We need a hand-held socket fusion welder for plumbers who join polypropylene pipe of 20 to 75 mm: a hot plate with a coated socket on each face. Half the work is in wall chases, so one small pair must sit with its centre within 15 mm of the tool's front end. Sockets are our existing ones. The large pairs take an M8 screw and seat on a 75 mm circle. The small ones take M6, are up to 40 mm across and seat on 20 mm, and fitters want three small pairs on at once. Sockets must hold 250 to 270 °C and be ready within 10 minutes. The fitter must see whether it's on and up to heat.

It runs on earthed 230 V mains through a CEE 7/7 plug and may draw 1,800 W at most, because of small generators. If the control fails, it must shut off below 400 °C. Uneven pushing leaves up to 100 N sideways on a large socket and 50 N on the front one; the cord must stand a 60 N pull. The grip may get 50 K warmer than the room. EN 60335-2-45 applies. Less cord, it must weigh under 1.25 kg and fit a case space of 450 x 125 x 85 mm. It also slides down into our bench stand, an upright channel of 2 mm sheet for a foot 54 mm wide. The channel's lips are 50 mm tall, reach 1.7 mm in over each side and are centred 12.8 mm ahead of the foot's rear face.

Plan on 10,000 a year. Repair shops must be able to change cord, switch and temperature control without cutting a wire. We assemble, wire, machine and test in house, and have regular suppliers for castings, sheet metal, turned parts, plastics, rubber, springs, die-cut parts, electronics and catalogue electrics.

## Design

**What the heat and the hands ask for**

Lengths below run along the tool (x), heights across the plate (y), and thickness through it (z = 0 at mid-plane).

- Power: 1400 W at 230 V is 6.1 A. At 253 V, the mains' upper limit, and 5% over, it is 1400 x (253/230)² x 1.05 = 1779 W, still under 1800.
- Heat-up: the plate comes to about 0.4 kg of aluminium. With its heater it needs some 100 kJ to gain 240 K, or about 70 s at 1400 W before losses. A 1 kg socket pair adds about 230 kJ, or 165 s.
- Push: 100 N at the M8 hole (x = 112.5) gives 100 x 81.5 mm = 8.2 N m at the neck's front bolts (x = 31). The front socket gives 50 x 153.5 mm = 7.7 N m, so the large socket governs.
- The grip begins only 93 mm behind a plate that can be held at 270 °C.

**Choosing the layout**

| Choice | Taken | Alternative | Why it loses |
|---|---|---|---|
| Grip | in line behind the control box | pistol grip under the box | a 46 mm thermostat plus a 105 mm grip is 151 mm high; the case allows 125 |
| Heater | bent tube cast into the plate | straight cartridges in drilled bores | at y = ±29 an 8 mm bore runs out of the tapering edge near x = 150 and leaves the last 45 mm unheated; the bores also add an air gap |
| Neck | two thin stainless shells | plate casting carried on to the box | at equal section (276 mm², 49 mm long, 150 K) steel leads about 14 W to the box, aluminium about 130 W |
| Control | capillary thermostat | electronic control with a triac | the triac sheds about 6.1 A x 1.2 V = 7 W inside a closed plastic box |

The electronic control would hold a narrower band. I accept the wider one and check it below.

**A plate that carries four socket positions**

The plate is 175 mm long, about 100 mm wide and 13 mm thick. The 8 mm heater tube then has 2.5 mm of aluminium over it on each face. Its U runs at y = ±29 and closes in toward the tip, clear of every socket hole. Over about 320 mm of sheath, 1400 W is 17 W/cm² on average.

The M8 hole is 9 mm, with a flat circle of 84 mm round it. Three 6.4 mm holes take the M6 pairs. They are at least 48.5 mm apart, so 40 mm sockets clear each other. The front one is 11.5 mm from the tip, with 22 mm of flat face.

**Keeping 270 °C away from nylon**

Stainless washers, 15 x 2 mm, hold the shells off the plate and still earth them to it. Each M5 bolt clamps with about 3 kN (3 N m / (0.2 x 5 mm)). The push puts 8.2 N m / 17 mm / 2 = 240 N of shear on each washer, against about 3000 x 0.3 = 900 N of friction. Conical spring washers take up the 0.02 mm by which the hot plate outgrows its bolts.

The shells are 1.5 mm thick with three vents each. One stamping serves both sides: each has one edge flange, and turning the second over closes the other edge. Two mica leaves close the housing's nose. Each is a comb, so leads with crimped terminals drop in and nothing is threaded through it.

The rear bolts pass through 30 mm steel sleeves in a nose 30.2 mm thick. The plastic is squeezed by 0.2 mm at most, then the steel carries the bolt force.

**Control, cut-out and lamps**

The thermostat's 6 x 60 mm bulb lies in heat paste beside one heater leg, with 4 mm of metal between. The dial covers 50 to 270 °C in 270°, and an arrowhead marks 260 °C. A one-shot 330 °C cut-out is screwed into the plate's root, in series with the thermostat. The two-pole rocker glows when on. A second neon lies across the thermostat's contacts and lights only at temperature. Across the heater it would go dark at temperature, but also after a cut-out trip, which would look like "ready".

The plate's earth lead runs unbroken from the terminal strip to a screwed lug.

**A box that fits the stand**

The foot is 54 mm wide. A groove 2.5 mm wide, 2 mm deep and 50 mm long in each flank takes the stand's lips. The knob's skirt stands 3 mm off the flank, so the 2 mm channel passes under it. With 100 N at the M8 hole, each groove takes about 17.2 N m / 52 mm = 330 N, or roughly 4 MPa on the lip's 1.7 x 50 mm.

The housing splits lengthwise. One half carries every electric part in the housing, and the other is a lid with no wires. Seven moulded forks keep leads off the seam.

**Pieces and how they are made**

| Piece | Material | Process | What it asks of the shape |
|---|---|---|---|
| Heating plate | A356 aluminium | gravity die cast round the heater, then milled and drilled | 3° draft from a middle parting; stock on the faces; holes clear of the tube |
| Neck shell, 2 | quarter-hard stainless 304, 1.5 mm | progressive die | one thickness, bend radii, 3 mm reliefs; the die overbends for the harder sheet's springback |
| Housing halves | PA6-GF30 V0 | injection moulded, no slides | 2.5 mm walls, 1° draft, windows open to the parting |
| Knob | PA6 V0 | injection moulded | hollow round its hub |
| Cord clamp | PA6-GF30 V0 | injection moulded | holes and pocket along the pull |
| Cord guard | TPE | injection moulded, one side core | slots along the pull |
| Heat barrier, 2 | mica, 0.4 mm | steel-rule die | wide slots and webs; one die for both leaves |
| Label | polyester film | steel-rule die | rounded corners |

At 10,000 a year these tools are justified, and the shells share one die at 20,000.

Bought in: heater, thermostat, cut-out, rocker, neon, terminal strip, cord with plug, lead wire, earth lug, ceramic tubes, sleeves, knob ring and fasteners.

**Building it from the plate backwards**

1. Cast and machine the plate. Screw on cut-out and earth lug. Thread the ceramic tubes onto the heater leads, weld these to the pins, slide the tubes over the welds, and fit the bulb and its keeper.
2. Put sleeves, lamp and first mica leaf into the knob half. Lower in the plate with its thermostat, then fit knob, strip and switch.
3. Plug the leads, press them into the forks and drop in the second leaf.
4. Lay in guard and cord, screw down the clamp and close the lid with three screws.
5. Bolt the neck shells on from both sides, stick on the label and test.

**Check against the brief**

| Target | Verdict |
|---|---|
| Large socket, M8, 75 mm seat | met: 84 mm |
| Three small pairs of 40 mm, seats of 20 mm | met: 48.5 mm pitch, 22 mm at the tightest seat |
| Front socket within 15 mm of the end | met: 11.5 mm |
| 250 to 270 °C at the sockets | to be tested; estimate 259 to 270 °C, with nothing spare at the top, so the knob's arrowhead must move from 260 to 255 °C, for an estimated 254 to 265 °C |
| Ready in 10 minutes | to be tested; under 4 minutes before losses with a 1 kg pair |
| On and heat visible | met: the rocker glows when on, the neon only at temperature; after a cut-out trip the neon has no current and stays dark |
| CEE 7/7, 1800 W | met up to 253 V, the mains' upper limit: 1779 W; a 1500 W heater would heat up 7% sooner, but draw about 1900 W there |
| Off below 400 °C | to be tested; 330 + 40 = 370 °C on a bare plate if the cut-out lags like the thermostat, where a 360 °C rating would let it reach 400 °C. The dial ends at 270 °C, so that the normal peak of 270 + 40 = 310 °C stays clear of the cut-out. At 1779 W the lag grows to 40 x 1779/1400 = 51 K, which makes these 381 °C and 321 °C: the cut-out may then trip at most 9 K early, or the dial must end lower |
| 100 N and 50 N pushes | to be tested hot; estimate 80 MPa in the shells' steps and 140 MPa at a relief. Annealed 304 yields at 230 MPa when cold but about 120 MPa at 250 °C, too little for the relief. Quarter-hard 304 yields at about 500 MPa cold and, if it loses as large a share, at 500 x 120/230 = 260 MPa hot |
| Cord pull 60 N | to be tested; the clamp's ribs stop 5.5 mm above the saddle, for a 7.2 mm cord |
| Grip at most 50 K over the room | to be tested |
| EN 60335-2-45 | to be tested |
| Under 1.25 kg | met: about 1.0 kg |
| 450 x 125 x 85 mm | met: 406 x 111 x 73 mm over guard, rocker and knob |
| Stand | met: 2.4 mm at the groove's floor for a 2 mm lip, 1 mm free under the knob |
| Cord, switch and control changed without cutting | met: screwed or push-on ends |
| 10,000 a year | met by the processes chosen |

Weak spots I accept, save where a cure is named:

- The nose's front edge is estimated at 115 °C when welding and 115 + 15 x 10/40 = 119 °C at full dial. The nylon's limit is 130 °C, which a dial up to 300 °C would reach; if the nose measures hotter, the halves need glass-filled PPS, which is dearer and more brittle.
- A bare plate overshoots its first setting by about 40 K, so the fitter should heat up with sockets on. A light small pair damps this little and can pass 270 °C at first. That stays open: its peak must be measured, and the instructions must tell the fitter to wait until the neon lights a second time.
- The neck bolts also hold the housing, so the shells come off before any repair inside.
- A failed heater means a new plate.

design.py (build123d, millimetres) builds the pieces and their assembly, and ends with product, the parts list, where each made piece names the folder of its shop programs. Its other words: bodies: what moves as one, the first standing still; joins: how the copies of a body hold; joints: a tree, each at 0 in the pose drawn; after: joints that move first; holds_by: the pair that keeps a setting, or hand, or load; cables: drawn only; order: each copy with the way it comes from, and how far; show: about six seconds of the product at work; stands: false if it is held, hung or bolted down; along: threaded on before the wire is fixed; yearly: how many are made in a year; spec: the ratings, loads, sizes and flows of such a product; harnesses: wires and cables with their ends, holds and runs, cut to length. Part 1 of 2:

FILE: design.py
"""Socket fusion welder for plastic pipe, 230 V 1400 W. X runs along the tool, Y up, Z toward the label side."""
from functools import cache
from math import hypot, radians, tan

from build123d import *


# Heating plate
PLATE_T, PLATE_DRAFT = 13, 3
ROOT_X = 21  # the root lies between the neck shells
PLATE_EDGE = [(ROOT_X, 45.5, 2), (32, 45.5, 10), (44, 51.5, 18), (72, 39.5, 70), (127, 44, 55)]  # x, y, corner radius
PLATE_TIP = (226, 0, 20.5)
SOCKET_HOLES = [(83.5, 6.4), (112.5, 9), (136, 6.4), (184.5, 6.4)]  # x, d: ISO 273 clearance for M6 and M8 socket screws
SEAT_X, SEAT_HALF, SEAT_R = 22.5, 21, 3  # milled seat on the root
BULB_Y, BULB_D, BULB_L, BULB_BORE, BULB_DEPTH, CAPILLARY_D = 18, 6, 60, 6.1, 61, 1.5  # the bulb lies beside the heater, bedded in boron nitride heat paste
CUTOUT_Y, EARTH_Y, KEEPER_Y = -14, 2.5, BULB_Y - 6  # the keeper's washer laps over the bulb's bore
ROOT_THREADS = [(CUTOUT_Y, 4, 3.3, 8), (EARTH_Y, 4, 3.3, 8), (KEEPER_Y, 3, 2.5, 6.5)]  # y, ISO metric size, drill, depth
HEATER_D, HEATER_Y, HEATER_END = 8, 29, 15
HEATER_KNEE, HEATER_NOSE = (120, HEATER_Y, 40), (185, 0, 14)
STAY_X, STAY_D, STAY_L = 145, 2.5, 30  # a wire on each leg holds the heater's nose in the middle of the casting die
SEAL_D, SEAL_L, PIN_D, PIN_L = 7, 4, 2.5, 8
SHROUD_BORE, SHROUD_L = 4, 21  # a ceramic tube covers each pin and its weld, captive between seal and barrier
CUTOUT_L, CUTOUT_PITCH = 16, 5  # its closed body reaches past the vents
LUG_REACH, LUG_L = 7, 11

# Neck
SHEET, BEND_R = 1.5, 1.5
BREAK_D, BREAK_T = 15, 2  # stainless washers keep the shells off the hot plate, and earth them to it
CONE_D, CONE_T, CONE_H = 11, 1.2, 1.4  # spring washer, 1.55 high when free: at 3 kN it keeps 0.2 of travel for the plate's growth
NECK_LOW = PLATE_T / 2 + BREAK_T
NECK_HALF, NECK_REAR, NECK_R = 46, -24.5, 3
STEP_X, STEP_ANGLE, STEP_R = -8.5, 55, 3
NECK_LOBE, NECK_HOLLOW = (42.5, NECK_HALF, 9), (27, 0, 90)  # x, y, corner radius of the front edge
FLANGE_X, FLANGE_TAIL, TAIL_DROP, TAIL_R, RELIEF = (6, 20.5), -5, 1.6, 0.8, (3, 3.4)  # edge flange; its reliefs are as wide as a punch needs
SLOT_X, SLOT_SIZE, SLOT_R, SLOT_PITCH = 13.5, (11, 6), 0.8, 9.5  # three vents
PLATE_BOLTS = [(31, y) for y in (-38.5, 38.5)]
NOSE_BOLTS = [(-18, y) for y in (-40.5, 40.5)]
BOLT_HOLE, BOLT_BORE = 5.5, 5.3  # ISO 273 medium and fine clearance for M5
SLEEVE_D, SLEEVE_L, SLEEVE_BOSS = 8, 30, 11.6  # steel sleeves limit the nose bolts' squeeze on the plastic
SLEEVE_SEAT, SEAT_L, SLEEVE_HOLE, NOSE_SQUEEZE = 7.92, 7, 8.2, 0.2  # pressed into the knob half, free in the label half, and shorter than the nose

# Housing; its far side mirrors the near one
WALL, DRAFT = 2.5, 1
BOX_X, BOX_FOOT, BOX_SHOULDER, BOX_TOP, BOX_HALF = (-72, -28.5), -50, 41, 58.5, 27
BOX_MID, BOX_EDGE_R, TOE = sum(BOX_X) / 2, 3.5, 1.5
AXIS_HEIGHT = TOE - BOX_FOOT
COLLAR_X, COLLAR_Y, COLLAR_HALF = -26, (-48.5, 49.5), 19
NOSE_X, NOSE_Y, NOSE_HALF, MOUTH_HALF = -5.5, 47.5, (SLEEVE_L + NOSE_SQUEEZE) / 2, 7
GRIP_Y = 22
GRIP = [(-176.5, 11, 32, 9.5), (-175.5, 6, 34.5, 11.3), (-172.5, 1, 38, 13.3), (-167.5, -0.5, 40.5, 14.5), (-160, 1.5, 41.5, 15),
        (-151, 4.5, 41.5, 15), (-142, 6, 42, 15), (-132, 4, 41.5, 15), (-123, 2.5, 41, 15), (-113, 4.5, 40, 15),
        (-103, 6, 40, 15), (-90, 3, 40, 15), (-79, 0, 40, 15.5), (-68, -1, 40, 16)]  # x, bottom, top, half width
SCOOP_AT, SCOOP_WAY, SCOOP_R = (-112, 41, 11.5), (1, -0.23, 0.27), 6  # thumb scoop
CASE_SCREWS = [(-149.5, 34), (-149.5, 13), (-66, 53)]
WELL_D, WELL_FLOOR, CASE_HOLE = 7.4, 4.5, 3.9  # floor and hole
TONGUE, GROOVE = (1.2, 2.25, 1.6, 11.6), (1, 3.1, 1.9, 10.8)  # the seam's lap: from and to under the skin, height, gap at the sleeves
BOSS_D, PILOT_D, PILOT_DEPTHS = 7.2, 2.7, (9.2, 9.2, 10.8, 10.2, 10.2)  # for the housing's and the clamp's 3.5 thread-forming screws
LABEL_AT, LABEL_SIZE, LABEL_R, LABEL_T, LABEL_SINK = (-45.5, -15), (22, 56), 1, 0.2, 0.5
SLIDE_X, SLIDE_W, SLIDE_L = -59.2, 2.5, 50  # a groove up each flank: the foot slides into a stand's channel of 2 mm sheet, whose lips run in them
SLIDE_DEPTH = 2
SWITCH_Y, SWITCH_RIM, SWITCH_CUT, SWITCH_PANEL = 54.5, (21, 15, 2), (19.2, 13), 2  # snap-in window 19.2 x 13
SWITCH_PITCH = (10, 7)  # its four tabs
DIAL_Y, DIAL_SPAN, DIAL_Z, DIAL_TURN = -19, 28, -21, 270  # thermostat: two M4 at 28
DIAL_DEPTH, DIAL_TAB_AT, EARTH_TAB_AT, TAB_L = 27, (14, 11), (-23, 10, -8), 8  # its 6.3 x 0.8 tabs (DIN 46244); the live two stand on its back
SPINDLE_D, SPINDLE_FLAT, SPINDLE_L, SPINDLE_HOLE = 6, 4.6, 23, 10
KNOB_D, KNOB_GRIP, KNOB_H, KNOB_FLOOR, KNOB_TICKS = 37, 23, 16, 14, 12  # the skirt stands 3 off the flank, clear of the stand
DIAL_RANGE, WELD_HEAT = (50, 270), 260  # degrees C
HUB_D, HUB_MOUTH, HUB_SLIT, RING_T, RING_W = 9.6, 6, 1.5, 0.7, 5
LAMP_Y, LAMP_D, LAMP_L, LAMP_PITCH = 13, 10, 25, 5.6
STRIP_X, STRIP_Z, STRIP_PITCH, STRIP_BODY, STRIP_L, STRIP_ENTRY = -118, -5.5, 8, 6.4, 16.5, 3.4  # it leaves room for the loop of the cord's earth core
CLAMP_X, CLAMP_SPAN, CLAMP_W, CLAMP_T, CLAMP_GAP, CLAMP_POCKET = -162, 16, 8, 3.5, 5.5, (3.5, 8)
BARRIER_X, BARRIER_SIZE, MICA_T, LEAF_PITCH, BARRIER_PLAY = -11.7, (88, 24.4), 0.4, 0.6, 0.25  # two leaves in one groove
LEAD_SLOT, WIDE_SLOT, WIDE_SLOT_Y = 3.6, 10, 14.5  # one wide slot takes the cut-out's two leads, the other the capillary
BARRIER_SLOTS = [(-HEATER_Y, LEAD_SLOT), (-WIDE_SLOT_Y, WIDE_SLOT), (0, LEAD_SLOT), (WIDE_SLOT_Y, WIDE_SLOT), (HEATER_Y, LEAD_SLOT)]  # a leaf fits either end up
CORD_D, GUARD_NECK, GUARD_COLLAR, GUARD_L = 7.2, 12, 16, 33

# Wiring
LEAD_D, SUPPLY_D = 3, 2.5  # over the insulation of 1.5 and 1 mm2
PLUG_L = 62  # with its moulded guard
FORK_T, FORK_TINE, FORK_RISE, FORK_GRIP = 1.4, 2.5, 4, 0.2  # slotted ribs grip the leads: thickness, a tine's width and height, squeeze
FORK_PITCH, COMB_X, COMB_Z, RISER_X, RISER_Y, RISER_Z = 5.5, -86, -5, -20.5, 10, -8  # a comb of four in the grip, and two in the nose
FORKS = {"grip fork L": ((COMB_X, GRIP_Y + FORK_PITCH, COMB_Z), 0, SUPPLY_D), "grip fork N": ((COMB_X, GRIP_Y, COMB_Z), 0, SUPPLY_D),
         "grip fork PE": ((COMB_X, GRIP_Y - FORK_PITCH, COMB_Z), 0, LEAD_D), "grip fork bond": ((COMB_X, GRIP_Y - 2 * FORK_PITCH, COMB_Z), 0, SUPPLY_D),
         "nose fork L": ((RISER_X, RISER_Y, RISER_Z), 90, LEAD_D), "nose fork N": ((RISER_X - FORK_PITCH, RISER_Y, RISER_Z), 90, LEAD_D),
         "box fork PE": ((BOX_MID, 25, -17), 0, LEAD_D)}  # the lead's place, heading and size
SHEATH_END, FLAG_SEAT = CLAMP_X + 7, 1.5  # the cord's sheath ends past the clamp; a flag's wire leaves this far under its tab's tip

DIAL_SCREWS = [(BOX_MID, DIAL_Y + s * DIAL_SPAN / 2) for s in (-1, 1)]
STRIP_SCREWS = [(STRIP_X, GRIP_Y + s * STRIP_PITCH / 2) for s in (-1, 1)]
CLAMP_SCREWS = [(CLAMP_X, GRIP_Y + s * CLAMP_SPAN / 2) for s in (-1, 1)]
CLAMP_Z = CLAMP_GAP - CORD_D / 2  # the cord lies on its saddle in line with the guard
WELD_TURN = DIAL_TURN * (WELD_HEAT - DIAL_RANGE[0]) / (DIAL_RANGE[1] - DIAL_RANGE[0])
STEP_RUN = (NOSE_HALF - NECK_LOW) / tan(radians(STEP_ANGLE))
FLANGE_END = 0.6 - NECK_LOW
LEAN = tan(radians(DRAFT))
UP, DOWN = (Align.CENTER, Align.CENTER, Align.MIN), (Align.CENTER, Align.CENTER, Align.MAX)


def mirrored(corners):
    return [(x, -y, r) for x, y, r in reversed(corners)]


def outline(corners):
    """A face from (x, y, corner radius)."""
    with BuildSketch() as face:
        Polygon(*[c[:2] for c in corners], align=None)
        for x, y, r in corners:
            if r:
                fillet(face.vertices().sort_by_distance((x, y, 0))[0], r)
    return face.sketch


def pegs(places, d, z0, z1, angle=DRAFT):
    """Round bosses or holes, d across at z0 and wider by the draft toward z1."""
    with BuildPart() as part:
        with Locations(*places), Locations(Plane((0, 0, z0), z_dir=(0, 0, z1 - z0))):
            Cone(d / 2, d / 2 + abs(z1 - z0) * tan(radians(angle)), abs(z1 - z0), align=UP)
    return part.solids()


def pad(x, y, z0, z1, angle=DRAFT):
    """A block over the ranges x and y at z0, narrower by the draft toward z1."""
    base = Plane((sum(x) / 2, sum(y) / 2, z0), x_dir=(1, 0, 0), z_dir=(0, 0, z1 - z0))
    with BuildPart() as part:
        with Locations(base):
            Box(x[1] - x[0], y[1] - y[0], abs(z1 - z0), align=UP)
        if angle:
            draft(part.faces().filter_by(Axis.Z, reverse=True), base, angle)
    return part.solid()


def about(middle, size):
    return middle - size / 2, middle + size / 2


# ---- Heating plate and neck

def heater_tube():
    """As it goes into the die, with its two stays at full length."""
    leg_y = HEATER_Y * (HEATER_NOSE[0] - STAY_X) / (HEATER_NOSE[0] - HEATER_KNEE[0])
    with BuildPart() as tube:
        with BuildLine() as path:
            bends = [HEATER_KNEE, HEATER_NOSE, *mirrored([HEATER_KNEE])]
            FilletPolyline((HEATER_END, HEATER_Y), *[b[:2] for b in bends], (HEATER_END, -HEATER_Y), radius=[b[2] for b in bends])
        with BuildSketch(Plane.YZ.offset(HEATER_END)):
            with Locations((HEATER_Y, 0)):
                Circle(HEATER_D / 2)
        sweep(path=path.wire())
        with Locations(*[Plane((STAY_X, s * leg_y, 0), z_dir=(0, s, 0)) for s in (-1, 1)]):
            Cylinder(STAY_D / 2, STAY_L, align=UP)
    return tube.part


def plate_corners():
    return [*PLATE_EDGE, PLATE_TIP, *mirrored(PLATE_EDGE)]


def plate_blank(thickness):
    with BuildPart() as blank:
        add(outline(plate_corners()[::-1]))
        extrude(amount=thickness / 2)
        draft(blank.faces().filter_by(Axis.Z, reverse=True), Plane.XY, PLATE_DRAFT)
        mirror(about=Plane.XY)
    return blank.part


def make_heating_plate():
    with BuildPart() as plate:
        add(plate_blank(PLATE_T))
        add(heater_tube(), mode=Mode.SUBTRACT)
        with BuildSketch():
            with Locations((SEAT_X - SEAT_R, 0)):
                SlotCenterToCenter(2 * SEAT_HALF, 2 * SEAT_R, rotation=90)
        extrude(amount=PLATE_T, both=True, mode=Mode.SUBTRACT)
        for x, d in SOCKET_HOLES:
            with Locations((x, 0)):
                Hole(d / 2)
        with Locations(*PLATE_BOLTS):
            Hole(BOLT_HOLE / 2)
        with Locations(Plane.YZ.offset(SEAT_X)):  # bulb bore and threads
            with Locations((BULB_Y, 0)):
                Cylinder(BULB_BORE / 2, BULB_DEPTH, align=UP, mode=Mode.SUBTRACT)
            for y, size, drill, depth in ROOT_THREADS:
                with Locations((y, 0)):
                    Cylinder(size / 2, depth, align=UP, mode=Mode.SUBTRACT)
                    Cylinder(drill / 2, depth + 2.5, align=UP, mode=Mode.SUBTRACT)
    return plate.part


def neck_edge():
    return [(NECK_REAR, -NECK_HALF, NECK_R), *mirrored([NECK_LOBE]), NECK_HOLLOW, NECK_LOBE, (NECK_REAR, NECK_HALF, NECK_R)]


def make_neck_shell():
    """One stamping serves both sides: turned over, its flange closes the top."""
    low, bend_y = NECK_LOW, -NECK_HALF + SHEET + BEND_R
    with BuildPart() as shell:
        with BuildSketch(Plane.XZ):
            with BuildLine():
                FilletPolyline((NECK_REAR, NOSE_HALF), (STEP_X, NOSE_HALF), (STEP_X + STEP_RUN, low), (NECK_LOBE[0], low), radius=[STEP_R, STEP_R + SHEET])
                offset(amount=SHEET, side=Side.LEFT)
            make_face()
        extrude(amount=NECK_HALF, both=True)
        with BuildSketch():
            add(outline(neck_edge()))
            with Locations(*PLATE_BOLTS, *NOSE_BOLTS):
                Circle(BOLT_HOLE / 2, mode=Mode.SUBTRACT)
            with Locations((SLOT_X, 0)), GridLocations(0, SLOT_PITCH, 1, 3):
                RectangleRounded(*SLOT_SIZE, SLOT_R, mode=Mode.SUBTRACT)
            with Locations((sum(FLANGE_X) / 2, -NECK_HALF)):
                Rectangle(FLANGE_X[1] - FLANGE_X[0], 2 * (SHEET + BEND_R), mode=Mode.SUBTRACT)
            with Locations((FLANGE_X[0] - RELIEF[0] / 2, -NECK_HALF), (FLANGE_X[1] + RELIEF[0] / 2, -NECK_HALF)):
                SlotCenterToCenter(2 * RELIEF[1], RELIEF[0], rotation=90, mode=Mode.SUBTRACT)
        extrude(amount=NOSE_HALF + 2 * SHEET, mode=Mode.INTERSECT)
        with BuildSketch(Plane.YZ.offset(FLANGE_X[0])):
            with BuildLine():
                FilletPolyline((bend_y + 1, low), (SHEET - NECK_HALF, low), (SHEET - NECK_HALF, FLANGE_END), radius=BEND_R)
                offset(amount=SHEET, side=Side.RIGHT)
            make_face()
        extrude(amount=FLANGE_X[1] - FLANGE_X[0])
        with BuildSketch(Plane.XZ.offset(NECK_HALF)):  # the flange runs on to the housing's nose
            top = low - BEND_R - TAIL_DROP
            add(outline([(FLANGE_TAIL, FLANGE_END, 0), (FLANGE_X[0], FLANGE_END, 0), (FLANGE_X[0], top, 0), (FLANGE_TAIL, top, TAIL_R)]))
        extrude(amount=-SHEET)
    return shell.part


def barrier_edge():
    """A comb. The second leaf is turned over, and the two close round the capillary and the ready-crimped leads."""
    x, y, reach = BARRIER_SIZE[0] / 2, BARRIER_SIZE[1] / 2, LEAD_SLOT / 2
    slots = [about(*slot) for slot in BARRIER_SLOTS]
    teeth = [corner for a, b in slots for corner in ((a, -y, 1.5), (a, reach, 1.2), (b, reach, 1.2), (b, -y, 1.5))]
    return [*teeth, (x, -y, 1.5), (x, y, 1.5), (-x, y, 1.5), (-x, -y, 1.5)]


def make_heat_barrier():
    with BuildPart() as barrier:
        add(outline(barrier_edge()))
        extrude(amount=MICA_T)
    return barrier.part


# ---- Housing. Its bodies begin 1 below the parting; inset gives the room inside.

def box_body(inset):
    foot, top, half = BOX_FOOT + inset, BOX_TOP - inset, BOX_HALF - inset
    with BuildPart() as box:
        with BuildSketch(Plane.YZ.offset(BOX_X[0] - 1)) as arch:
            with BuildLine():
                Polyline((top + LEAN, -1), (foot - LEAN, -1), (foot + half * LEAN, half), (BOX_SHOULDER - inset / 4, half))
                TangentArc((top + LEAN, -1), (BOX_SHOULDER - inset / 4, half), tangent=(-2 * LEAN, 1))
            make_face()
            fillet(arch.vertices().group_by(Axis.Y)[-1].sort_by(Axis.X)[-1], 8 - inset)
        extrude(amount=BOX_X[1] - BOX_X[0] + 2)
        add(pad((BOX_X[0] + inset, BOX_X[1] - inset), (-80, 80), -1, 40), mode=Mode.INTERSECT)
        ends = box.faces().sort_by(Axis.X)
        fillet([e for f in (ends[0], ends[-1]) for e in f.edges() if e.center().Z > 0 and (e.center().Y > foot + 2 or f is ends[-1])], BOX_EDGE_R - inset)
    return box.part


def grip_body(inset):
    rows = GRIP
    if inset:  # a sloping wall is set in further
        rows = [(x, *(v + way * inset * hypot(1, (q - p) / (after[0] - before[0])) for v, p, q, way in zip(row, before[1:], after[1:], (1, -1, -1))))
                for before, (x, *row), after in zip(GRIP[1:], GRIP[2:], GRIP[3:] + GRIP[-1:])]
        rows = [(GRIP[0][0] + inset, GRIP_Y - 12, GRIP_Y + 10, 9), *rows[:-1], (rows[-1][0] + 1, *rows[-1][1:])]
    with BuildPart() as grip:
        for x, low, high, half in rows:
            with BuildSketch(Plane((x, 0, 0), x_dir=(0, 1, 0), z_dir=(1, 0, -LEAN))):
                with BuildLine():
                    flank = [(0, -1), (2 * LEAN * half, 0.75 * half), (0.2 * (high - low), 1.23 * half)]
                    Bezier(*[(low + y, z) for y, z in flank], *[(high - y, z) for y, z in flank[::-1]])
                    Line((high, -1), (low, -1))
                make_face()
        loft()
    return grip.part


def nose_body(inset):
    front = BARRIER_X + LEAF_PITCH + MICA_T + BARRIER_PLAY if inset else NOSE_X
    with BuildPart() as nose:
        with BuildSketch(Plane.XY.offset(-1)):
            Polygon((BOX_MID, inset - NOSE_Y), (front, inset - NOSE_Y), (front, NOSE_Y - inset), (NOSE_BOLTS[0][0], NOSE_Y - inset),
                    (COLLAR_X, COLLAR_Y[1] - inset), (BOX_MID, COLLAR_Y[1] - inset), align=None)
        extrude(amount=NOSE_HALF - inset + 1, taper=DRAFT)
        if not inset:
            split(bisect_by=Plane((STEP_X - 1.6, 0, NOSE_HALF), z_dir=(-tan(radians(STEP_ANGLE)), 0, -1)))  # follows the neck's step
        add(pad((BOX_MID + 1, COLLAR_X - inset), (COLLAR_Y[0] + inset, NOSE_Y - inset), -1, COLLAR_HALF - inset))
    return nose.part


def scoop(r, side):
    rod = Solid.make_cylinder(r, 60, Plane(SCOOP_AT, z_dir=SCOOP_WAY).offset(-30))
    return rod if side > 0 else rod.mirror(Plane.XY)


@cache
def housing_body(inset, side):
    """The label half's (side 1) or the knob half's (side -1) skin, or with inset its room."""
    with BuildPart() as body:
        add([box_body(inset), nose_body(inset), grip_body(inset)])
        if not inset:
            fillet([e for e in body.edges().filter_by(GeomType.BSPLINE) if abs(e.center().X - BOX_X[0]) < 1 and e.length > 50], 2)  # the grip's root
            add(pad((BOX_X[0] + 0.2, BOX_X[0] + 2.6), (BOX_FOOT - TOE, BOX_FOOT + 2), -1, BOX_HALF - BOX_EDGE_R))  # toe along the foot's rear edge
            split(bisect_by=Plane.XY)
            add(scoop(SCOOP_R, 1), mode=Mode.SUBTRACT)
    return body.part if side > 0 else body.part.mirror(Plane.XY)


def seam(outer, inner, height, gap):
    """The lap leaves a gap at each sleeve, so that its boss stays whole."""
    with BuildPart() as ring:
        add(housing_body(outer, -1))
        add(pad((GRIP[0][0], NOSE_X), (BOX_FOOT, BOX_TOP), 0, -height, 0), mode=Mode.INTERSECT)
        add(Pos(0, 0, -1) * housing_body(inner, 1), mode=Mode.SUBTRACT)
        add(pad(about(NOSE_BOLTS[0][0], gap), (BOX_FOOT, BOX_TOP), 1, -2 * height, 0), mode=Mode.SUBTRACT)
    return ring.solids()


def sleeve_seat():
    """A seat without draft, a lead-in, and a free bore up to the parting."""
    seat, free, end = SLEEVE_SEAT / 2, SLEEVE_HOLE / 2 + 0.05, SEAT_L - NOSE_HALF
    with BuildPart() as hole:
        with BuildSketch(Plane.XZ):
            Polygon((0, -NOSE_HALF), (seat, -NOSE_HALF), (seat, end), (free, end + 0.5), (free + (1.5 - end) * LEAN, 2), (0, 2), align=None)
        revolve()
    return hole.solid()


def fork_slot(d):
    """A round floor, flanks that squeeze the lead, and a lead-in."""
    r, lead_in = (d - FORK_GRIP) / 2, 0.6
    with BuildPart() as slot:
        with BuildSketch(Plane.YZ):
            Polygon((0, 0), (r, 0), (r + (FORK_RISE - 1) * LEAN, FORK_RISE - 1), (r + lead_in, FORK_RISE), (r + lead_in, FORK_RISE + 1), (0, FORK_RISE + 1), align=None)
            mirror(about=Plane.YZ)
            Circle(r)
        extrude(amount=FORK_T, both=True)
    return slot.solid()


def wire_forks():
    """They keep the leads down in the knob half, away from the seam, while the housing is closed."""
    with BuildPart() as forks:
        for place, turn, d in FORKS.values():
            add(Pos(place) * Rot(0, 0, turn) * pad(about(0, FORK_T), about(0, d + 2 * FORK_TINE), FORK_RISE, -BOX_HALF / 2, -0.6))
        for place, turn, d in FORKS.values():
            add(Pos(place) * Rot(0, 0, turn) * fork_slot(d), mode=Mode.SUBTRACT)
    return forks.solids()


def housing_features(side):
    """Bosses and ribs inside; what is cut from outside; what is cut from the parting; what stands past the parting."""
    far, near = side * (BOX_HALF + 1), -2 * side
    inside = [*pegs(NOSE_BOLTS, SLEEVE_BOSS, 0, far, 0.6), scoop(SCOOP_R + WALL, side),  # the wall follows the scoop and the stand's groove
              pad(about(SLIDE_X, SLIDE_W + 2 * WALL), (BOX_FOOT, BOX_FOOT + SLIDE_L + WALL), far, side * (BOX_HALF - SLIDE_DEPTH - WALL)),
              pad((BARRIER_X - 1.9, BARRIER_X - BARRIER_PLAY), about(0, 2 * NOSE_Y), far, side * (NOSE_HALF - 2 * WALL), 0),  # rib behind the barrier
              pad(about(BOX_MID, SWITCH_RIM[0] + 2 * WALL + 1), (SWITCH_Y - SWITCH_PANEL - 0.2, BOX_TOP), far, 0, 0.5)]  # switch panel
    outside = [pad(about(SLIDE_X, SLIDE_W), (BOX_FOOT - 2, BOX_FOOT + SLIDE_L), far, side * (BOX_HALF - SLIDE_DEPTH))]
    windows = [Solid.make_cylinder(GUARD_NECK / 2, 4 * WALL, Plane((GRIP[0][0] - 2 * WALL, GRIP_Y, 0), z_dir=(1, 0, 0))),
               pad(about(BOX_MID, SWITCH_CUT[0] + 0.3), (SWITCH_Y - 6, SWITCH_Y + 1), near, side * SWITCH_CUT[1] / 2, 0.6),
               pad(about(BOX_MID, SWITCH_RIM[0] + 1.6), (0, BOX_TOP + 3), near, side * (SWITCH_RIM[1] / 2 + 0.3), 3)
               & pad(BOX_X, (SWITCH_Y - 0.1, BOX_TOP + 4), near, far, 0.6),  # the switch's recess
               pad((BARRIER_X, NOSE_X + 3), about(0, 2 * (NOSE_Y - WALL) - 1), near, side * MOUTH_HALF, 3)]  # the nose's mouth
    if side > 0:
        inside += pegs(CASE_SCREWS, WELL_D + 3.4, 0, far)
        outside += [*pegs(CASE_SCREWS, WELL_D, WELL_FLOOR, far, 0.6), *pegs(CASE_SCREWS, CASE_HOLE, 0, far),
                    pad(*[about(middle, size + 1) for middle, size in zip(LABEL_AT, LABEL_SIZE)], far, BOX_HALF - LABEL_SINK, 5)]  # the label's recess
        windows += pegs(NOSE_BOLTS, SLEEVE_HOLE, NOSE_HALF, near, 0.6)
        return inside, outside, windows, seam(*TONGUE)
    # bosses, cord saddle, wire forks, dial and lamp of the knob half
    inside += [*pegs(CASE_SCREWS, BOSS_D, 0, far), *pegs(CLAMP_SCREWS, BOSS_D, CLAMP_Z, far), *pegs(STRIP_SCREWS, 5, STRIP_Z, far),
               *pegs(DIAL_SCREWS, 12.6, DIAL_Z, far), pad(about(CLAMP_X, 2), about(GRIP_Y, CLAMP_SPAN), -CORD_D / 2, far, -0.6), *wire_forks()]
    outside += [*pegs(DIAL_SCREWS, 8.6, DIAL_Z - WALL, far), *pegs(DIAL_SCREWS, 4.5, DIAL_Z, far),
                *pegs([(BOX_MID, DIAL_Y)], SPINDLE_HOLE, WALL - BOX_HALF, far), *pegs([(BOX_MID, LAMP_Y)], LAMP_D, WALL - BOX_HALF, far),
                pad(about(BOX_MID, 1.4), about(DIAL_Y + KNOB_D / 2 + 4, 6), far, 0.4 - BOX_HALF, 5)]  # the dial's index
    windows += [*[pegs([p], PILOT_D, -depth, near, 0.6)[0] for p, depth in zip(CASE_SCREWS + CLAMP_SCREWS, PILOT_DEPTHS)],
                *pegs(STRIP_SCREWS, 1.65, STRIP_Z - 7.2, near, 0.6), *seam(*GROOVE), *[Pos(p) * sleeve_seat() for p in NOSE_BOLTS]]
    return inside, outside, windows, pegs(CLAMP_SCREWS, BOSS_D, CLAMP_Z, 0)


def housing_half(side):
    inside, outside, windows, tongue = housing_features(side)
    with BuildPart() as half:
        add(housing_body(0, side))
        add(housing_body(WALL, side).cut(*inside), mode=Mode.SUBTRACT)
        if tongue:
            add(tongue)
        for cut in outside + windows:
            add(cut, mode=Mode.SUBTRACT)
    return half.part


def make_label_half():
    return housing_half(1)


def make_knob_half():
    return housing_half(-1)


def make_label():
    with BuildPart() as label:
        with BuildSketch():
            RectangleRounded(*LABEL_SIZE, LABEL_R)
        extrude(amount=LABEL_T)
    return label.part


def knob_room():
    """What the core forms: the hollow round the slit hub, and the D bore for a 6 mm spindle, which bottoms in it."""
    with BuildPart() as bore:
        with BuildSketch(Plane.XY.offset(HUB_MOUTH + 1)) as flatted:
            Circle(SPINDLE_D / 2 - 0.045)
            with Locations((0, SPINDLE_FLAT - 0.045)):
                Rectangle(SPINDLE_D, SPINDLE_D, mode=Mode.SUBTRACT)
        extrude(amount=KNOB_FLOOR - HUB_MOUTH - 1)
        extrude(flatted.sketch, amount=-1.5, taper=-20)  # lead-in
        add(pad(about(0, HUB_SLIT), about(0, HUB_D + 2), HUB_MOUTH, KNOB_FLOOR, 0.6))
    with BuildPart() as room:
        add(pegs([(0, 0)], KNOB_GRIP - 5.2, KNOB_FLOOR, 0, 2))
        add(pegs([(0, 0)], HUB_D, HUB_MOUTH, KNOB_FLOOR, 0.6), mode=Mode.SUBTRACT)
        add(bore.part)
    return room.part


def knob_skin():
    skirt = 2.2
    with BuildPart() as knob:
        add(pegs([(0, 0)], KNOB_GRIP, KNOB_H, 0, 2))
        fillet(knob.edges().group_by(Axis.Z)[-1], 1.5)
        add(pegs([p.position for p in PolarLocations(KNOB_GRIP / 2 + 2.2, 12)], 4.6, skirt, KNOB_H, 2), mode=Mode.SUBTRACT)  # flutes
        add(pegs([(0, 0)], KNOB_D - 0.4, skirt, 0, 5))
        with BuildSketch(Plane.XY.offset(skirt)):
            with PolarLocations(KNOB_D / 2 - 2.6, KNOB_TICKS, 90, DIAL_TURN, endpoint=True):
                Rectangle(3.4, 0.8)  # a tick every 20 degrees C
            with PolarLocations(KNOB_D / 2 - 3.6, 1, 90 + WELD_TURN):
                RegularPolygon(2, 3)  # an arrowhead marks the welding heat
        extrude(amount=-0.4, mode=Mode.SUBTRACT)
    return knob.part


def make_knob():
    with BuildPart() as knob:
        add(knob_skin())
        add(knob_room(), mode=Mode.SUBTRACT)
    return knob.part


def clamp_holes():
    """Two for the screws, and a pocket over the saddle: the two ribs beside it bite into the cord's sheath."""
    with BuildPart() as pocket:
        add(pad(*[about(0, size) for size in CLAMP_POCKET], 0, CORD_D - CLAMP_GAP, 5))
        fillet([e for e in pocket.edges() if e.center().Z > 0.1], 0.6)
    return [*pegs([(0, y) for y in about(0, CLAMP_SPAN)], CASE_HOLE, CLAMP_T, 0), pocket.solid()]


def make_cord_clamp():
    with BuildPart() as clamp:
        with BuildSketch():
            SlotCenterToCenter(CLAMP_SPAN, CLAMP_W, rotation=90)
        extrude(amount=CLAMP_T, taper=2)
        add(clamp_holes(), mode=Mode.SUBTRACT)
    return clamp.part


def guard_skin():
    """Its groove sits in the grip's end wall, which begins at x = 0."""
    neck, collar, groove = GUARD_NECK / 2, GUARD_COLLAR / 2, WALL + 0.25
    with BuildPart() as guard:
        with BuildSketch():
            Polygon((-GUARD_L, 0), (groove + 2, 0), (groove + 1.9, collar - 0.5), (groove + 0.05, collar - 0.5), (groove, neck), (0, neck),
                    (-0.05, collar), (-2.5, collar), (-5, 6), (0.1 - GUARD_L, 5.2), align=None)
        revolve(axis=Axis.X)
        for x in (-11.5, -19, -26.5):
            for y in ((2, 9), (-9, -2)):
                add([pad(about(x, 2.2), y, 0, z, -DRAFT) for z in (-7, 7)], mode=Mode.SUBTRACT)
    return guard.part


def guard_bore(length):
    return pegs([(0, 0)], CORD_D, -GUARD_L, length - GUARD_L, 0.55)[0].rotate(Axis.Y, 90)


def make_cord_guard():
    with BuildPart() as guard:
        add(guard_skin())
        add(guard_bore(2 * GUARD_L), mode=Mode.SUBTRACT)
    return guard.part


# ---- Bought parts

def make_heater():  # its stays are cut flush with the plate's edge
    with BuildPart() as heater:
        add([plate_blank(PLATE_T), pad((0, SEAT_X), about(0, 2 * NECK_HALF), -PLATE_T, PLATE_T, 0)])
        add(heater_tube(), mode=Mode.INTERSECT)
    return heater.part


def make_heater_ends(d, start, length):
    with BuildPart() as ends:
        with Locations(Plane.YZ.offset(start)), GridLocations(2 * HEATER_Y, 0, 2, 1):
            Cylinder(d / 2, length, align=DOWN)
    return ends.part


def make_screw(d, length, head, height, point=0.5):
    with BuildPart() as screw:
        Cylinder(head / 2, height, align=UP)
        fillet(screw.edges().group_by(Axis.Z)[-1], 0.55 * height)
        with BuildSketch(Plane.XY.offset(height)):
            Rectangle(0.5 * head, 0.12 * head)
            Rectangle(0.12 * head, 0.5 * head)
        extrude(amount=-0.5 * height, mode=Mode.SUBTRACT)
        Cylinder(d / 2, length, align=DOWN)
        chamfer(screw.edges().group_by(Axis.Z)[0], point)
    return screw.part


def make_nut():
    with BuildPart() as nut:
        with BuildSketch():
            RegularPolygon(4, 6, major_radius=False)
        extrude(amount=4.7)
        Hole(2.5)
    return nut.part


def make_washer(bore, d, t):
    with BuildPart() as washer:
        Cylinder(d / 2, t, align=UP)
        Hole(bore / 2)
    return washer.part


def make_conical_washer():
    bore, rim = BOLT_BORE / 2, CONE_D / 2
    with BuildPart() as washer:
        with BuildSketch(Plane.XZ):
            Polygon((bore, CONE_H - CONE_T), (rim - 0.7, 0), (rim, 0), (rim, CONE_T), (bore + 0.7, CONE_H), (bore, CONE_H), align=None)
        revolve()
    return washer.part


def make_earth_lug():
    with BuildPart() as lug:
        add(make_washer(4.3, 8, 0.8))
        with Locations((-3, 0)):
            Box(LUG_REACH - 3, 3, 0.8, align=(Align.MAX, Align.CENTER, Align.MIN))
        with Locations((-LUG_REACH, 0)):
            Cylinder(1.8, LUG_L, align=UP)  # crimp barrel
        with Locations((-LUG_REACH, 0, LUG_L)):
            Hole(1, 6)
    return lug.part


def make_knob_ring():  # sprung open on the hub
    with BuildPart() as ring:
        add(make_washer(HUB_D + 0.04, HUB_D + 2 * RING_T, RING_W))
        with Locations((0, -HUB_D / 2)):
            Box(1, 3, RING_W, align=UP, mode=Mode.SUBTRACT)
    return ring.part


def make_cutout():
    with BuildPart() as cutout:
        with BuildSketch():
            RegularPolygon(5.5, 6, major_radius=False)
        extrude(amount=3)
        Cylinder(5.4, CUTOUT_L, align=UP)  # both leads are potted in, so that no live metal is bare at any angle of the stud
        Cylinder(2, 6, align=DOWN)
    return cutout.part


def make_thermostat_plate():
    with BuildPart() as plate:
        Box(46, 24, 1.5, align=DOWN)
        with GridLocations(45, 0, 2, 1):
            Box(1, 24, 16, align=DOWN)
        with Locations(EARTH_TAB_AT):
            Box(TAB_L, 0.8, 6.3, align=(Align.MAX, Align.CENTER, Align.CENTER))
        Hole(SPINDLE_D / 2 + 0.2)
        with GridLocations(DIAL_SPAN, 0, 2, 1):
            Hole(2)
    return plate.part


def make_thermostat_body():
    with BuildPart() as body:
        with Locations((0, 0, -1.5)):
            Box(44, 36, DIAL_DEPTH - 1.5, align=DOWN)
            fillet(body.edges().filter_by(Axis.Z), 3)
            Cylinder(12, 28.5, align=DOWN)  # over the diaphragm
            Cylinder(SPINDLE_D / 2 + 1.2, 3, align=DOWN, mode=Mode.SUBTRACT)
            with GridLocations(DIAL_SPAN, 0, 2, 1):
                Cylinder(2.2, 5, align=DOWN, mode=Mode.SUBTRACT)
        with Locations(Plane((-8, 0, -28.5), z_dir=(-1, 0, 0))):
            Cylinder(CAPILLARY_D / 2, 5, align=UP, mode=Mode.SUBTRACT)
        with Locations((0, DIAL_TAB_AT[1], -DIAL_DEPTH)), GridLocations(2 * DIAL_TAB_AT[0], 0, 2, 1):
            Box(0.8, 6.3, TAB_L, align=DOWN)
    return body.part


def make_thermostat_spindle():
    with BuildPart() as spindle:
        with Locations((0, 0, SPINDLE_L)):
            Cylinder(SPINDLE_D / 2, SPINDLE_L + 4, align=DOWN)
            chamfer(spindle.edges().group_by(Axis.Z)[-1], 0.5)
        with Locations((0, SPINDLE_FLAT, SPINDLE_L)):
            Box(SPINDLE_D, SPINDLE_D, 12, align=DOWN, mode=Mode.SUBTRACT)
    return spindle.part


def make_thermostat_bulb():
    # the capillary's spare length lies coiled over the body, and is left off
    z = DIAL_Z + 28.5
    start, bend = (BOX_MID, DIAL_Y + 8, z), (BOX_MID, DIAL_Y + 12, z)
    with BuildPart() as bulb:
        with BuildLine() as tube:
            Line(start, bend)
            Spline(bend, (BOX_MID + 9, 4, z), (BOX_MID + 20, 13, z - 1), (BARRIER_X - 2, BULB_Y, 0), tangents=((0, 1, 0), (1, 0, 0)))
            Line((BARRIER_X - 2, BULB_Y, 0), (SEAT_X + 0.5, BULB_Y, 0))
        with BuildSketch(Plane(start, z_dir=(0, 1, 0))):
            Circle(CAPILLARY_D / 2)
        sweep(path=tube.wire())
        with Locations(Plane.YZ.offset(SEAT_X + 0.5)), Locations((BULB_Y, 0)):
            Cylinder(BULB_D / 2, BULB_L, align=UP)
    return bulb.part


def make_switch_housing():
    end = SWITCH_CUT[0] / 2
    with BuildPart() as housing:
        Box(*SWITCH_RIM, align=UP)
        fillet(housing.edges().filter_by(Axis.Z), 1)
        Box(SWITCH_CUT[0] - 0.3, SWITCH_CUT[1] - 0.3, 12.5, align=DOWN)
        with BuildSketch(Plane.XZ):  # snap wedges
            Polygon((end - 0.2, -SWITCH_PANEL), (end + 0.7, -SWITCH_PANEL - 0.2), (end - 0.2, -8), align=None)
            mirror(about=Plane.YZ)
        extrude(amount=2.8, both=True)
        Box(SWITCH_CUT[0] - 2.3, SWITCH_CUT[1] - 1.7, 9.2, mode=Mode.SUBTRACT)
        with Locations((0, 0, 1)):
            Cylinder(0.65, SWITCH_CUT[1] - 0.8, rotation=(90, 0, 0), mode=Mode.SUBTRACT)
        with Locations((0, 0, -12.5)), GridLocations(*SWITCH_PITCH, 2, 2):
            Box(4.8, 0.8, 7.5, align=DOWN)
    return housing.part


def make_switch_rocker():
    r = SWITCH_CUT[0] / 2 - 1.3
    with BuildPart() as rocker:
        with BuildSketch(Plane.XZ) as side:
            Circle(r)
            with Locations((0, 21.3)):
                Circle(20, mode=Mode.SUBTRACT)
            split(bisect_by=Plane.XZ.offset(2), keep=Keep.BOTTOM)
            fillet(side.vertices().group_by(Axis.Y)[-1], 0.9)
        extrude(amount=SWITCH_CUT[1] / 2 - 1, both=True)
        Cylinder(0.6, SWITCH_CUT[1] - 0.9, rotation=(90, 0, 0))
    return rocker.part


def make_lamp():
    r = LAMP_D / 2
    with BuildPart() as lamp:
        with BuildSketch(Plane.XZ):
            Polygon((0, -18), (r - 0.6, -18), (r - 0.1, -7), (r + 0.4, -WALL - 0.2), (r - 0.05, -WALL - 0.2), (r - 0.05, 0), (r + 1.2, 0), (r + 1.2, 1), (r - 1, 3), (0, 3), align=None)
        revolve()
        with GridLocations(LAMP_PITCH, 0, 2, 1):
            Box(0.8, 4.8, LAMP_L, align=DOWN)
    return lamp.part


def make_terminal_strip():
    # one body, without its brass tubes and clamping screws
    with BuildPart() as strip:
        Box(21, 5.1, 2.5, align=UP)
        with GridLocations(STRIP_PITCH, 0, 3, 1):
            Box(STRIP_PITCH - 1, STRIP_L, STRIP_BODY, align=UP)
            with GridLocations(0, 8.4, 1, 2):
                Cylinder(3, 13, align=UP)
            with Locations((0, 0, STRIP_ENTRY)):
                Cylinder(1.4, STRIP_L, rotation=(90, 0, 0), mode=Mode.SUBTRACT)
        with GridLocations(STRIP_PITCH, 0, 2, 1):
            Hole(1.35)
    return strip.part


def make_plug():  # CEE 7/7
    with BuildPart() as plug:
        with BuildSketch(Plane.XZ):
            Polygon((0, 0), (18.4, 0), (18.4, 17.5), (19.75, 17.5), (19.75, 21.5), (9, 38), (6.5, 38), (5, PLUG_L), (0, PLUG_L), align=None)
        revolve()
        with GridLocations(0, 40.4, 1, 2):
            Box(9, 10, 17.5, align=UP, mode=Mode.SUBTRACT)  # earth channels
    return plug.part


def make_plug_contacts():
    with BuildPart() as contacts:
        with GridLocations(19, 0, 2, 1):
            Cylinder(2.4, 19, align=DOWN)
        with GridLocations(0, 31.2, 1, 2):
            Box(5, 0.8, 17.5, align=UP)
    return contacts.part

TOOL = Pos(0, 0, AXIS_HEIGHT) * Rot(90, 0, 0)
FLIP = Rot(180, 0, 0)
ROOT = TOOL * Pos(SEAT_X, 0, 0) * Plane((0, 0, 0), x_dir=(0, 1, 0), z_dir=(-1, 0, 0)).location
DIAL = TOOL * Plane((BOX_MID, DIAL_Y, DIAL_Z), x_dir=(0, -1, 0), z_dir=(0, 0, -1)).location
SPINDLE = TOOL * Pos(BOX_MID, DIAL_Y, DIAL_Z) * Rot(0, 180, 0)
KNOB = SPINDLE * Pos(0, 0, SPINDLE_L - KNOB_FLOOR)
SWITCH = TOOL * Pos(BOX_MID, SWITCH_Y, 0) * Rot(-90, 0, 0)
PLUG_AT = (-327, 60, 19.75)
PLUG = Pos(PLUG_AT) * Rot(0, -90, 0)

if __name__ == "__main__":
    shell, barrier, conical, nut = make_neck_shell(), make_heat_barrier(), make_conical_washer(), make_nut()
    heat_break, shroud = make_washer(BOLT_BORE, BREAK_D, BREAK_T), make_washer(SHROUD_BORE, SEAL_D, SHROUD_L)
    sleeve = make_washer(BOLT_BORE, SLEEVE_D, SLEEVE_L)  # without its knurl, and before the bolts squeeze the nose down to it
    toothed = make_washer(4.3, 8, 0.5)  # flat as clamped, without its teeth
    plate_bolt, nose_bolt = make_screw(5, 30, 9.5, 3.7), make_screw(5, 40, 9.5, 3.7)
    case_screw, strip_screw = make_screw(3.5, 13, 6.6, 2.9, 1.2), make_screw(2.2, 13, 4.2, 1.8, 0.8)
    earth_screw, dial_screw = make_screw(4, 8, 8, 3.1), make_screw(4, 6, 8, 3.1)
    bolts = [(*p, NECK_LOW + SHEET) for p in PLATE_BOLTS] + [(*p, NOSE_HALF + SHEET) for p in NOSE_BOLTS]
    assembly = Compound(children=[
        TOOL * make_heating_plate(),  # Heating plate-1
        TOOL * make_heater(),  # Heater-1
        TOOL * make_heater_ends(SEAL_D, HEATER_END, SEAL_L),  # Heater seals-1
        TOOL * make_heater_ends(PIN_D, HEATER_END - SEAL_L, PIN_L),  # Heater pins-1
        *[ROOT * Pos(y, 0, SEAT_X - HEATER_END + SEAL_L) * shroud for y in (-HEATER_Y, HEATER_Y)],  # Pin shroud
        ROOT * Pos(CUTOUT_Y, 0) * make_cutout(),  # Thermal cut-out-1
        ROOT * Pos(EARTH_Y, 0) * make_earth_lug(),  # Earth lug-1
        ROOT * Pos(EARTH_Y, 0, 0.8) * toothed,  # Toothed washer-1
        ROOT * Pos(EARTH_Y, 0, 1.3) * earth_screw,  # Earth screw-1
        ROOT * Pos(KEEPER_Y, 0) * make_washer(3.2, 9, 0.8),  # Keeper washer-1
        ROOT * Pos(KEEPER_Y, 0, 0.8) * make_washer(3.2, 6, 0.4),  # Keeper lock washer-1
        ROOT * Pos(KEEPER_Y, 0, 1.2) * make_screw(3, 6, 5.6, 2.4, 0.35),  # Keeper screw-1
        *[TOOL * Pos(*p, z) * heat_break for z in (PLATE_T / 2, -NECK_LOW) for p in PLATE_BOLTS],  # Heat break
        *[TOOL * turn * shell for turn in (Rot(0, 0, 0), FLIP)],  # Neck shell
        *[TOOL * Pos(*p, -SLEEVE_L / 2) * sleeve for p in NOSE_BOLTS],  # Sleeve
        *[TOOL * Pos(p) * plate_bolt for p in bolts[:2]],  # Plate bolt
        *[TOOL * Pos(p) * nose_bolt for p in bolts[2:]],  # Nose bolt
        *[TOOL * Pos(x, y, -z) * FLIP * conical for x, y, z in bolts],  # Conical washer
        *[TOOL * Pos(x, y, -z - CONE_H) * FLIP * nut for x, y, z in bolts],  # Nut
        TOOL * make_label_half(),  # Label half-1
        TOOL * make_knob_half(),  # Knob half-1
        *[TOOL * Pos(*p, WELL_FLOOR) * case_screw for p in CASE_SCREWS],  # Housing screw
        *[TOOL * turn * Plane.YZ.offset(BARRIER_X + x).location * barrier for x, turn in ((LEAF_PITCH, FLIP), (0, Rot(0, 0, 0)))],  # Heat barrier
        TOOL * Pos(*LABEL_AT, BOX_HALF - LABEL_SINK) * make_label(),  # Label-1
        DIAL * make_thermostat_plate(),  # Thermostat plate-1
        DIAL * make_thermostat_body(),  # Thermostat body-1
        SPINDLE * make_thermostat_spindle(),  # Thermostat spindle-1
        TOOL * make_thermostat_bulb(),  # Thermostat bulb-1
        *[TOOL * Pos(*p, DIAL_Z - WALL) * FLIP * toothed for p in DIAL_SCREWS],  # Thermostat washer
        *[TOOL * Pos(*p, DIAL_Z - WALL - 0.5) * FLIP * dial_screw for p in DIAL_SCREWS],  # Thermostat screw
        KNOB * make_knob(),  # Knob-1
        KNOB * Pos(0, 0, HUB_MOUTH + 0.5) * make_knob_ring(),  # Knob ring-1
        SWITCH * make_switch_housing(),  # Switch housing-1
        SWITCH * Pos(0, 0, 1) * Rot(0, -10, 0) * make_switch_rocker(),  # Switch rocker-1
        TOOL * Pos(BOX_MID, LAMP_Y, -BOX_HALF) * FLIP * make_lamp(),  # Neon lamp-1
        TOOL * Pos(STRIP_X, GRIP_Y, STRIP_Z) * Rot(0, 0, 90) * make_terminal_strip(),  # Terminal strip-1
        *[TOOL * Pos(*p, STRIP_Z + STRIP_BODY) * strip_screw for p in STRIP_SCREWS],  # Strip screw
        TOOL * Pos(CLAMP_X, GRIP_Y, CLAMP_Z) * make_cord_clamp(),  # Cord clamp-1
        *[TOOL * Pos(*p, CLAMP_Z + CLAMP_T) * case_screw for p in CLAMP_SCREWS],  # Clamp screw
        TOOL * Pos(GRIP[0][0], GRIP_Y) * make_cord_guard(),  # Cord guard-1
        PLUG * make_plug(),  # Mains plug-1
        PLUG * make_plug_contacts(),  # Plug contacts-1
    ])


def at(x, y, z):
    """A point of the tool in the product's frame."""
    return [x, -z, y + AXIS_HEIGHT]


def terminal(copy, by, place, out, **more):
    return {"on": copy, "by": by, "at": at(*place), "out": out, **more}


def ferrule(pole, side, **more):
    """In the terminal strip: pole 1 is live, 0 neutral and -1 earth; side -1 faces the cord."""
    return terminal("Terminal strip-1", "ferrule", (STRIP_X + side * STRIP_L / 2, GRIP_Y + pole * STRIP_PITCH, STRIP_Z + STRIP_ENTRY), [side, 0, 0]) | more


def flag(copy, width, tip, way, out, **more):
    """An insulated flag receptacle on a DIN 46244 tab, 0.8 thick, that points this way; its wire leaves over the tab's edge."""
    edge = Vector(at(*tip)) - Vector(way) * FLAG_SEAT + Vector(out) * (width / 2 + 1)
    return {"on": copy, "by": f"flag {width} insulated", "at": list(edge), "out": out, "row": way, **WIRED, **more}


def held(*names):
    return {name: {"by": "Knob half-1", "at": at(*FORKS[name][0]), "along": TOP if FORKS[name][1] else AHEAD, **WIRED} for name in names}


def dressed(*via):
    """Ends, holds and free lengths, with the points of the tool along which the wire is bent by hand."""
    return {"via": [at(*p) if isinstance(p, tuple) else p for p in via], "dressed": True}


def put(way, travel, *copies):
    return {"put": list(copies), "from": way, "travel": travel}


def copies(name, count):
    return [f"{name}-{k + 1}" for k in range(count)]


def thread(male, d, pitch, start, end):
    return {"male": male, "d": d, "pitch": pitch, "from": start, "to": end}


HEATER = "tubular heating element 230 V 1400 W, 8 mm, U-bent for casting in, with two locating wires"
THERMOSTAT = "capillary thermostat 50-270 C, 16 A, bulb 6 x 60, short tube, two 6.3 tabs on its back and an earth tab"
ROCKER = "lit rocker switch 21 x 15, cut-out 19.2 x 13, 2-pole, 10 A, 230 V, T125, four 4.8 tabs"
STAINLESS = {"material": "stainless steel", "finish": "stainless steel"}
TOOTHED = {size: {"bought": f"toothed lock washer M{size}, DIN 6798 A, stainless A2", **STAINLESS, "grams": grams} for size, grams in ((3, 0.05), (4, 0.12))}
CORD = "earthed plug CEE 7/7, 10 A, moulded on 1.5 m of rubber cord H05RN-F 3 x 1 mm2, with ferrules"
NYLON, FRONT, BACK, REAR = "PA6-GF30 V0", [0, -1, 0], [0, 1, 0], [-1, 0, 0]
MICA = "#b8a98a plastic"  # bare mica
AHEAD, TOP, FOOT = [1, 0, 0], [0, 0, 1], [0, 0, -1]
AMPS, NEON_AMPS = 6.1, 0.001
HOT_LEAD = "1.5 mm2 mica-glass"  # every lead that enters the neck: stranded nickel-plated copper, for 450 C
WIRED = {"after": "Switch housing-1"}  # plugged, or pressed into its fork, once all electric parts sit in the open knob half
TWO_WIRES = {"mm2": 2.5}  # a receptacle with the double-wire barrel, for 1.5 + 0.75 mm2
PIN_X, PLUG_END = HEATER_END - SEAL_L - PIN_L, (PLUG_AT[0] - PLUG_L, PLUG_AT[2] - AXIS_HEIGHT, -PLUG_AT[1])
LIVE_IN, NEUTRAL_IN, LIVE_OUT, NEUTRAL_OUT = [(x, SWITCH_Y - 20, z) for x in about(BOX_MID, SWITCH_PITCH[0]) for z in about(0, SWITCH_PITCH[1])]
PLATE_EARTH = (SEAT_X - LUG_L, EARTH_Y - LUG_REACH, 0)
DIAL_EARTH = (BOX_MID - EARTH_TAB_AT[1], DIAL_Y - EARTH_TAB_AT[0] + TAB_L, DIAL_Z - EARTH_TAB_AT[2])
DIAL_IN, DIAL_OUT = [(BOX_MID - DIAL_TAB_AT[1], y, DIAL_Z + DIAL_DEPTH + TAB_L) for y in about(DIAL_Y, 2 * DIAL_TAB_AT[0])]
CUTOUT_OUT, CUTOUT_IN = about(CUTOUT_Y, CUTOUT_PITCH)
LAMP_IN, LAMP_OUT = [(x, LAMP_Y, LAMP_L - BOX_HALF) for x in about(BOX_MID, LAMP_PITCH)]
product = {
    "name": "Socket fusion welder for plastic pipe",
    "yearly": 10000,
    "stands": False,  # held by its grip, or by the grooves of its foot in a stand that is sold apart
    "pieces": {
        "Heating plate": {"folder": "heating_plate", "material": "aluminium A356", "finish": "aluminium"},
        "Neck shell": {"folder": "neck_shell", "material": "stainless steel 304 quarter-hard", "finish": "stainless steel"},
        "Label half": {"folder": "label_half", "material": NYLON, "finish": "black plastic"},
        "Knob half": {"folder": "knob_half", "material": NYLON, "finish": "black plastic"},
        "Knob": {"folder": "knob", "material": "PA6 V0", "finish": "black plastic"},
        "Cord clamp": {"folder": "cord_clamp", "material": NYLON, "finish": "black plastic"},
        "Cord guard": {"folder": "cord_guard", "material": "TPE", "finish": "black rubber"},
        "Heat barrier": {"folder": "heat_barrier", "material": "mica sheet", "finish": MICA},
        "Label": {"folder": "label", "material": "polyester film", "finish": "#b4b4b6 plastic"},
        "Heater": {"bought": HEATER, **STAINLESS, "grams": 70},
        "Heater seals": {"bought": HEATER, "material": "steatite ceramic", "finish": "white ceramic", "grams": 1},
        "Heater pins": {"bought": HEATER, "material": "nickel-plated steel", "finish": "nickel", "grams": 0.6},
        "Pin shroud": {"bought": "steatite insulating tube 7 x 4 x 21", "material": "steatite ceramic", "finish": "white ceramic", "grams": 1.5},
        "Thermal cut-out": {"bought": "ceramic thermal cut-out 330 C, 10 A, 250 V, one-shot, M4 stud, potted, with two mica-glass leads",
                            "material": "steatite ceramic", "finish": "brown ceramic", "grams": 6, "threads": [thread(True, 4, 0.7, [0, 0, 0], [0, 0, -6])]},
        "Earth lug": {"bought": "high-temperature ring terminal M4, 1.5 mm2, bent, for 480 C", "material": "nickel-plated steel", "finish": "nickel", "grams": 1},
        "Toothed washer": TOOTHED[4], "Thermostat washer": TOOTHED[4], "Keeper lock washer": TOOTHED[3],
        "Keeper washer": {"bought": "large or penny washer ISO7093 M3, 9 x 0.8, zinc steel", "material": "mild steel", "finish": "zinc steel", "grams": 0.35},
        "Knob ring": {"bought": "split spring clip ring for knob hubs, free bore 9, 5 x 0.7", "material": "spring steel", "finish": "blackened steel", "grams": 0.9},
        "Thermostat plate": {"bought": THERMOSTAT, "material": "zinc steel", "finish": "zinc steel", "grams": 13,
                             "threads": [thread(False, 4, 0.7, [x, 0, 0], [x, 0, -1.5]) for x in about(0, DIAL_SPAN)]},
        "Thermostat body": {"bought": THERMOSTAT, "material": "phenolic plastic", "finish": "white plastic", "grams": 52},
        "Thermostat spindle": {"bought": THERMOSTAT, "material": "zinc steel", "finish": "zinc steel", "grams": 6},
        "Thermostat bulb": {"bought": THERMOSTAT, **STAINLESS, "grams": 8},
        "Switch housing": {"bought": ROCKER, "material": "pa66", "finish": "black plastic", "grams": 3.2},
        "Switch rocker": {"bought": ROCKER, "material": "pc", "finish": "red plastic", "grams": 1.1},
        "Neon lamp": {"bought": "neon indicator lamp 230 V with resistor, snap-in 10 mm, two 4.8 tabs", "material": "pc", "finish": "#e08a1e plastic", "grams": 2},
        "Terminal strip": {"bought": "terminal strip, 3 poles, 2.5 mm2, 450 V, 24 A", "material": "pa6", "finish": "white plastic", "grams": 6.6},
        "Mains plug": {"bought": CORD, "material": "pvc", "finish": "black plastic", "grams": 45},  # without its cord
        "Plug contacts": {"bought": CORD, "material": "brass, nickel plated", "finish": "nickel", "grams": 7},
        "Sleeve": {"bought": "knurled steel compression limiter for M5, 8 x 5.3 x 30, zinc plated", "material": "mild steel", "finish": "zinc steel", "grams": 6.6},
        "Heat break": {"bought": "thick washer M5, DIN 7349, 15 x 2, stainless A2", **STAINLESS, "grams": 2.4},
        "Conical washer": {"bought": "conical spring washer M5, DIN 6796, 11 x 1.2, stainless 1.4568, for 350 C", **STAINLESS, "grams": 0.7},
        "Plate bolt": {"bought": "ISO7045 M5x30", **STAINLESS}, "Nose bolt": {"bought": "ISO7045 M5x40"}, "Nut": {"bought": "ISO4032 M5", **STAINLESS},
        "Earth screw": {"bought": "ISO7045 M4x8", **STAINLESS}, "Keeper screw": {"bought": "ISO7045 M3x6", **STAINLESS}, "Thermostat screw": {"bought": "ISO7045 M4x6"},
        "Housing screw": {"bought": "TAPPING 3.5x13"}, "Clamp screw": {"bought": "TAPPING 3.5x13"}, "Strip screw": {"bought": "TAPPING 2.2x13"},
    },
    "bodies": {"tool": ["Knob half-1"], "dial": ["Thermostat spindle-1", "Knob-1", "Knob ring-1"], "rocker": ["Switch rocker-1"]},
    "joins": [["Heating plate-1", "Heater-1", "overmould"],  # the aluminium is cast round the heater
              ["Knob-1", "Thermostat spindle-1", "press"],  # the slit hub springs onto the flat, and its ring keeps it tight
              ["Knob ring-1", "Knob-1", "clamp"], *[[sleeve, "Knob half-1", "press"] for sleeve in copies("Sleeve", 2)],
              ["Label-1", "Label half-1", "glue"],  # by its self-adhesive back
              ["Neon lamp-1", "Knob half-1", "snap"], ["Switch housing-1", "Knob half-1", "snap"]],
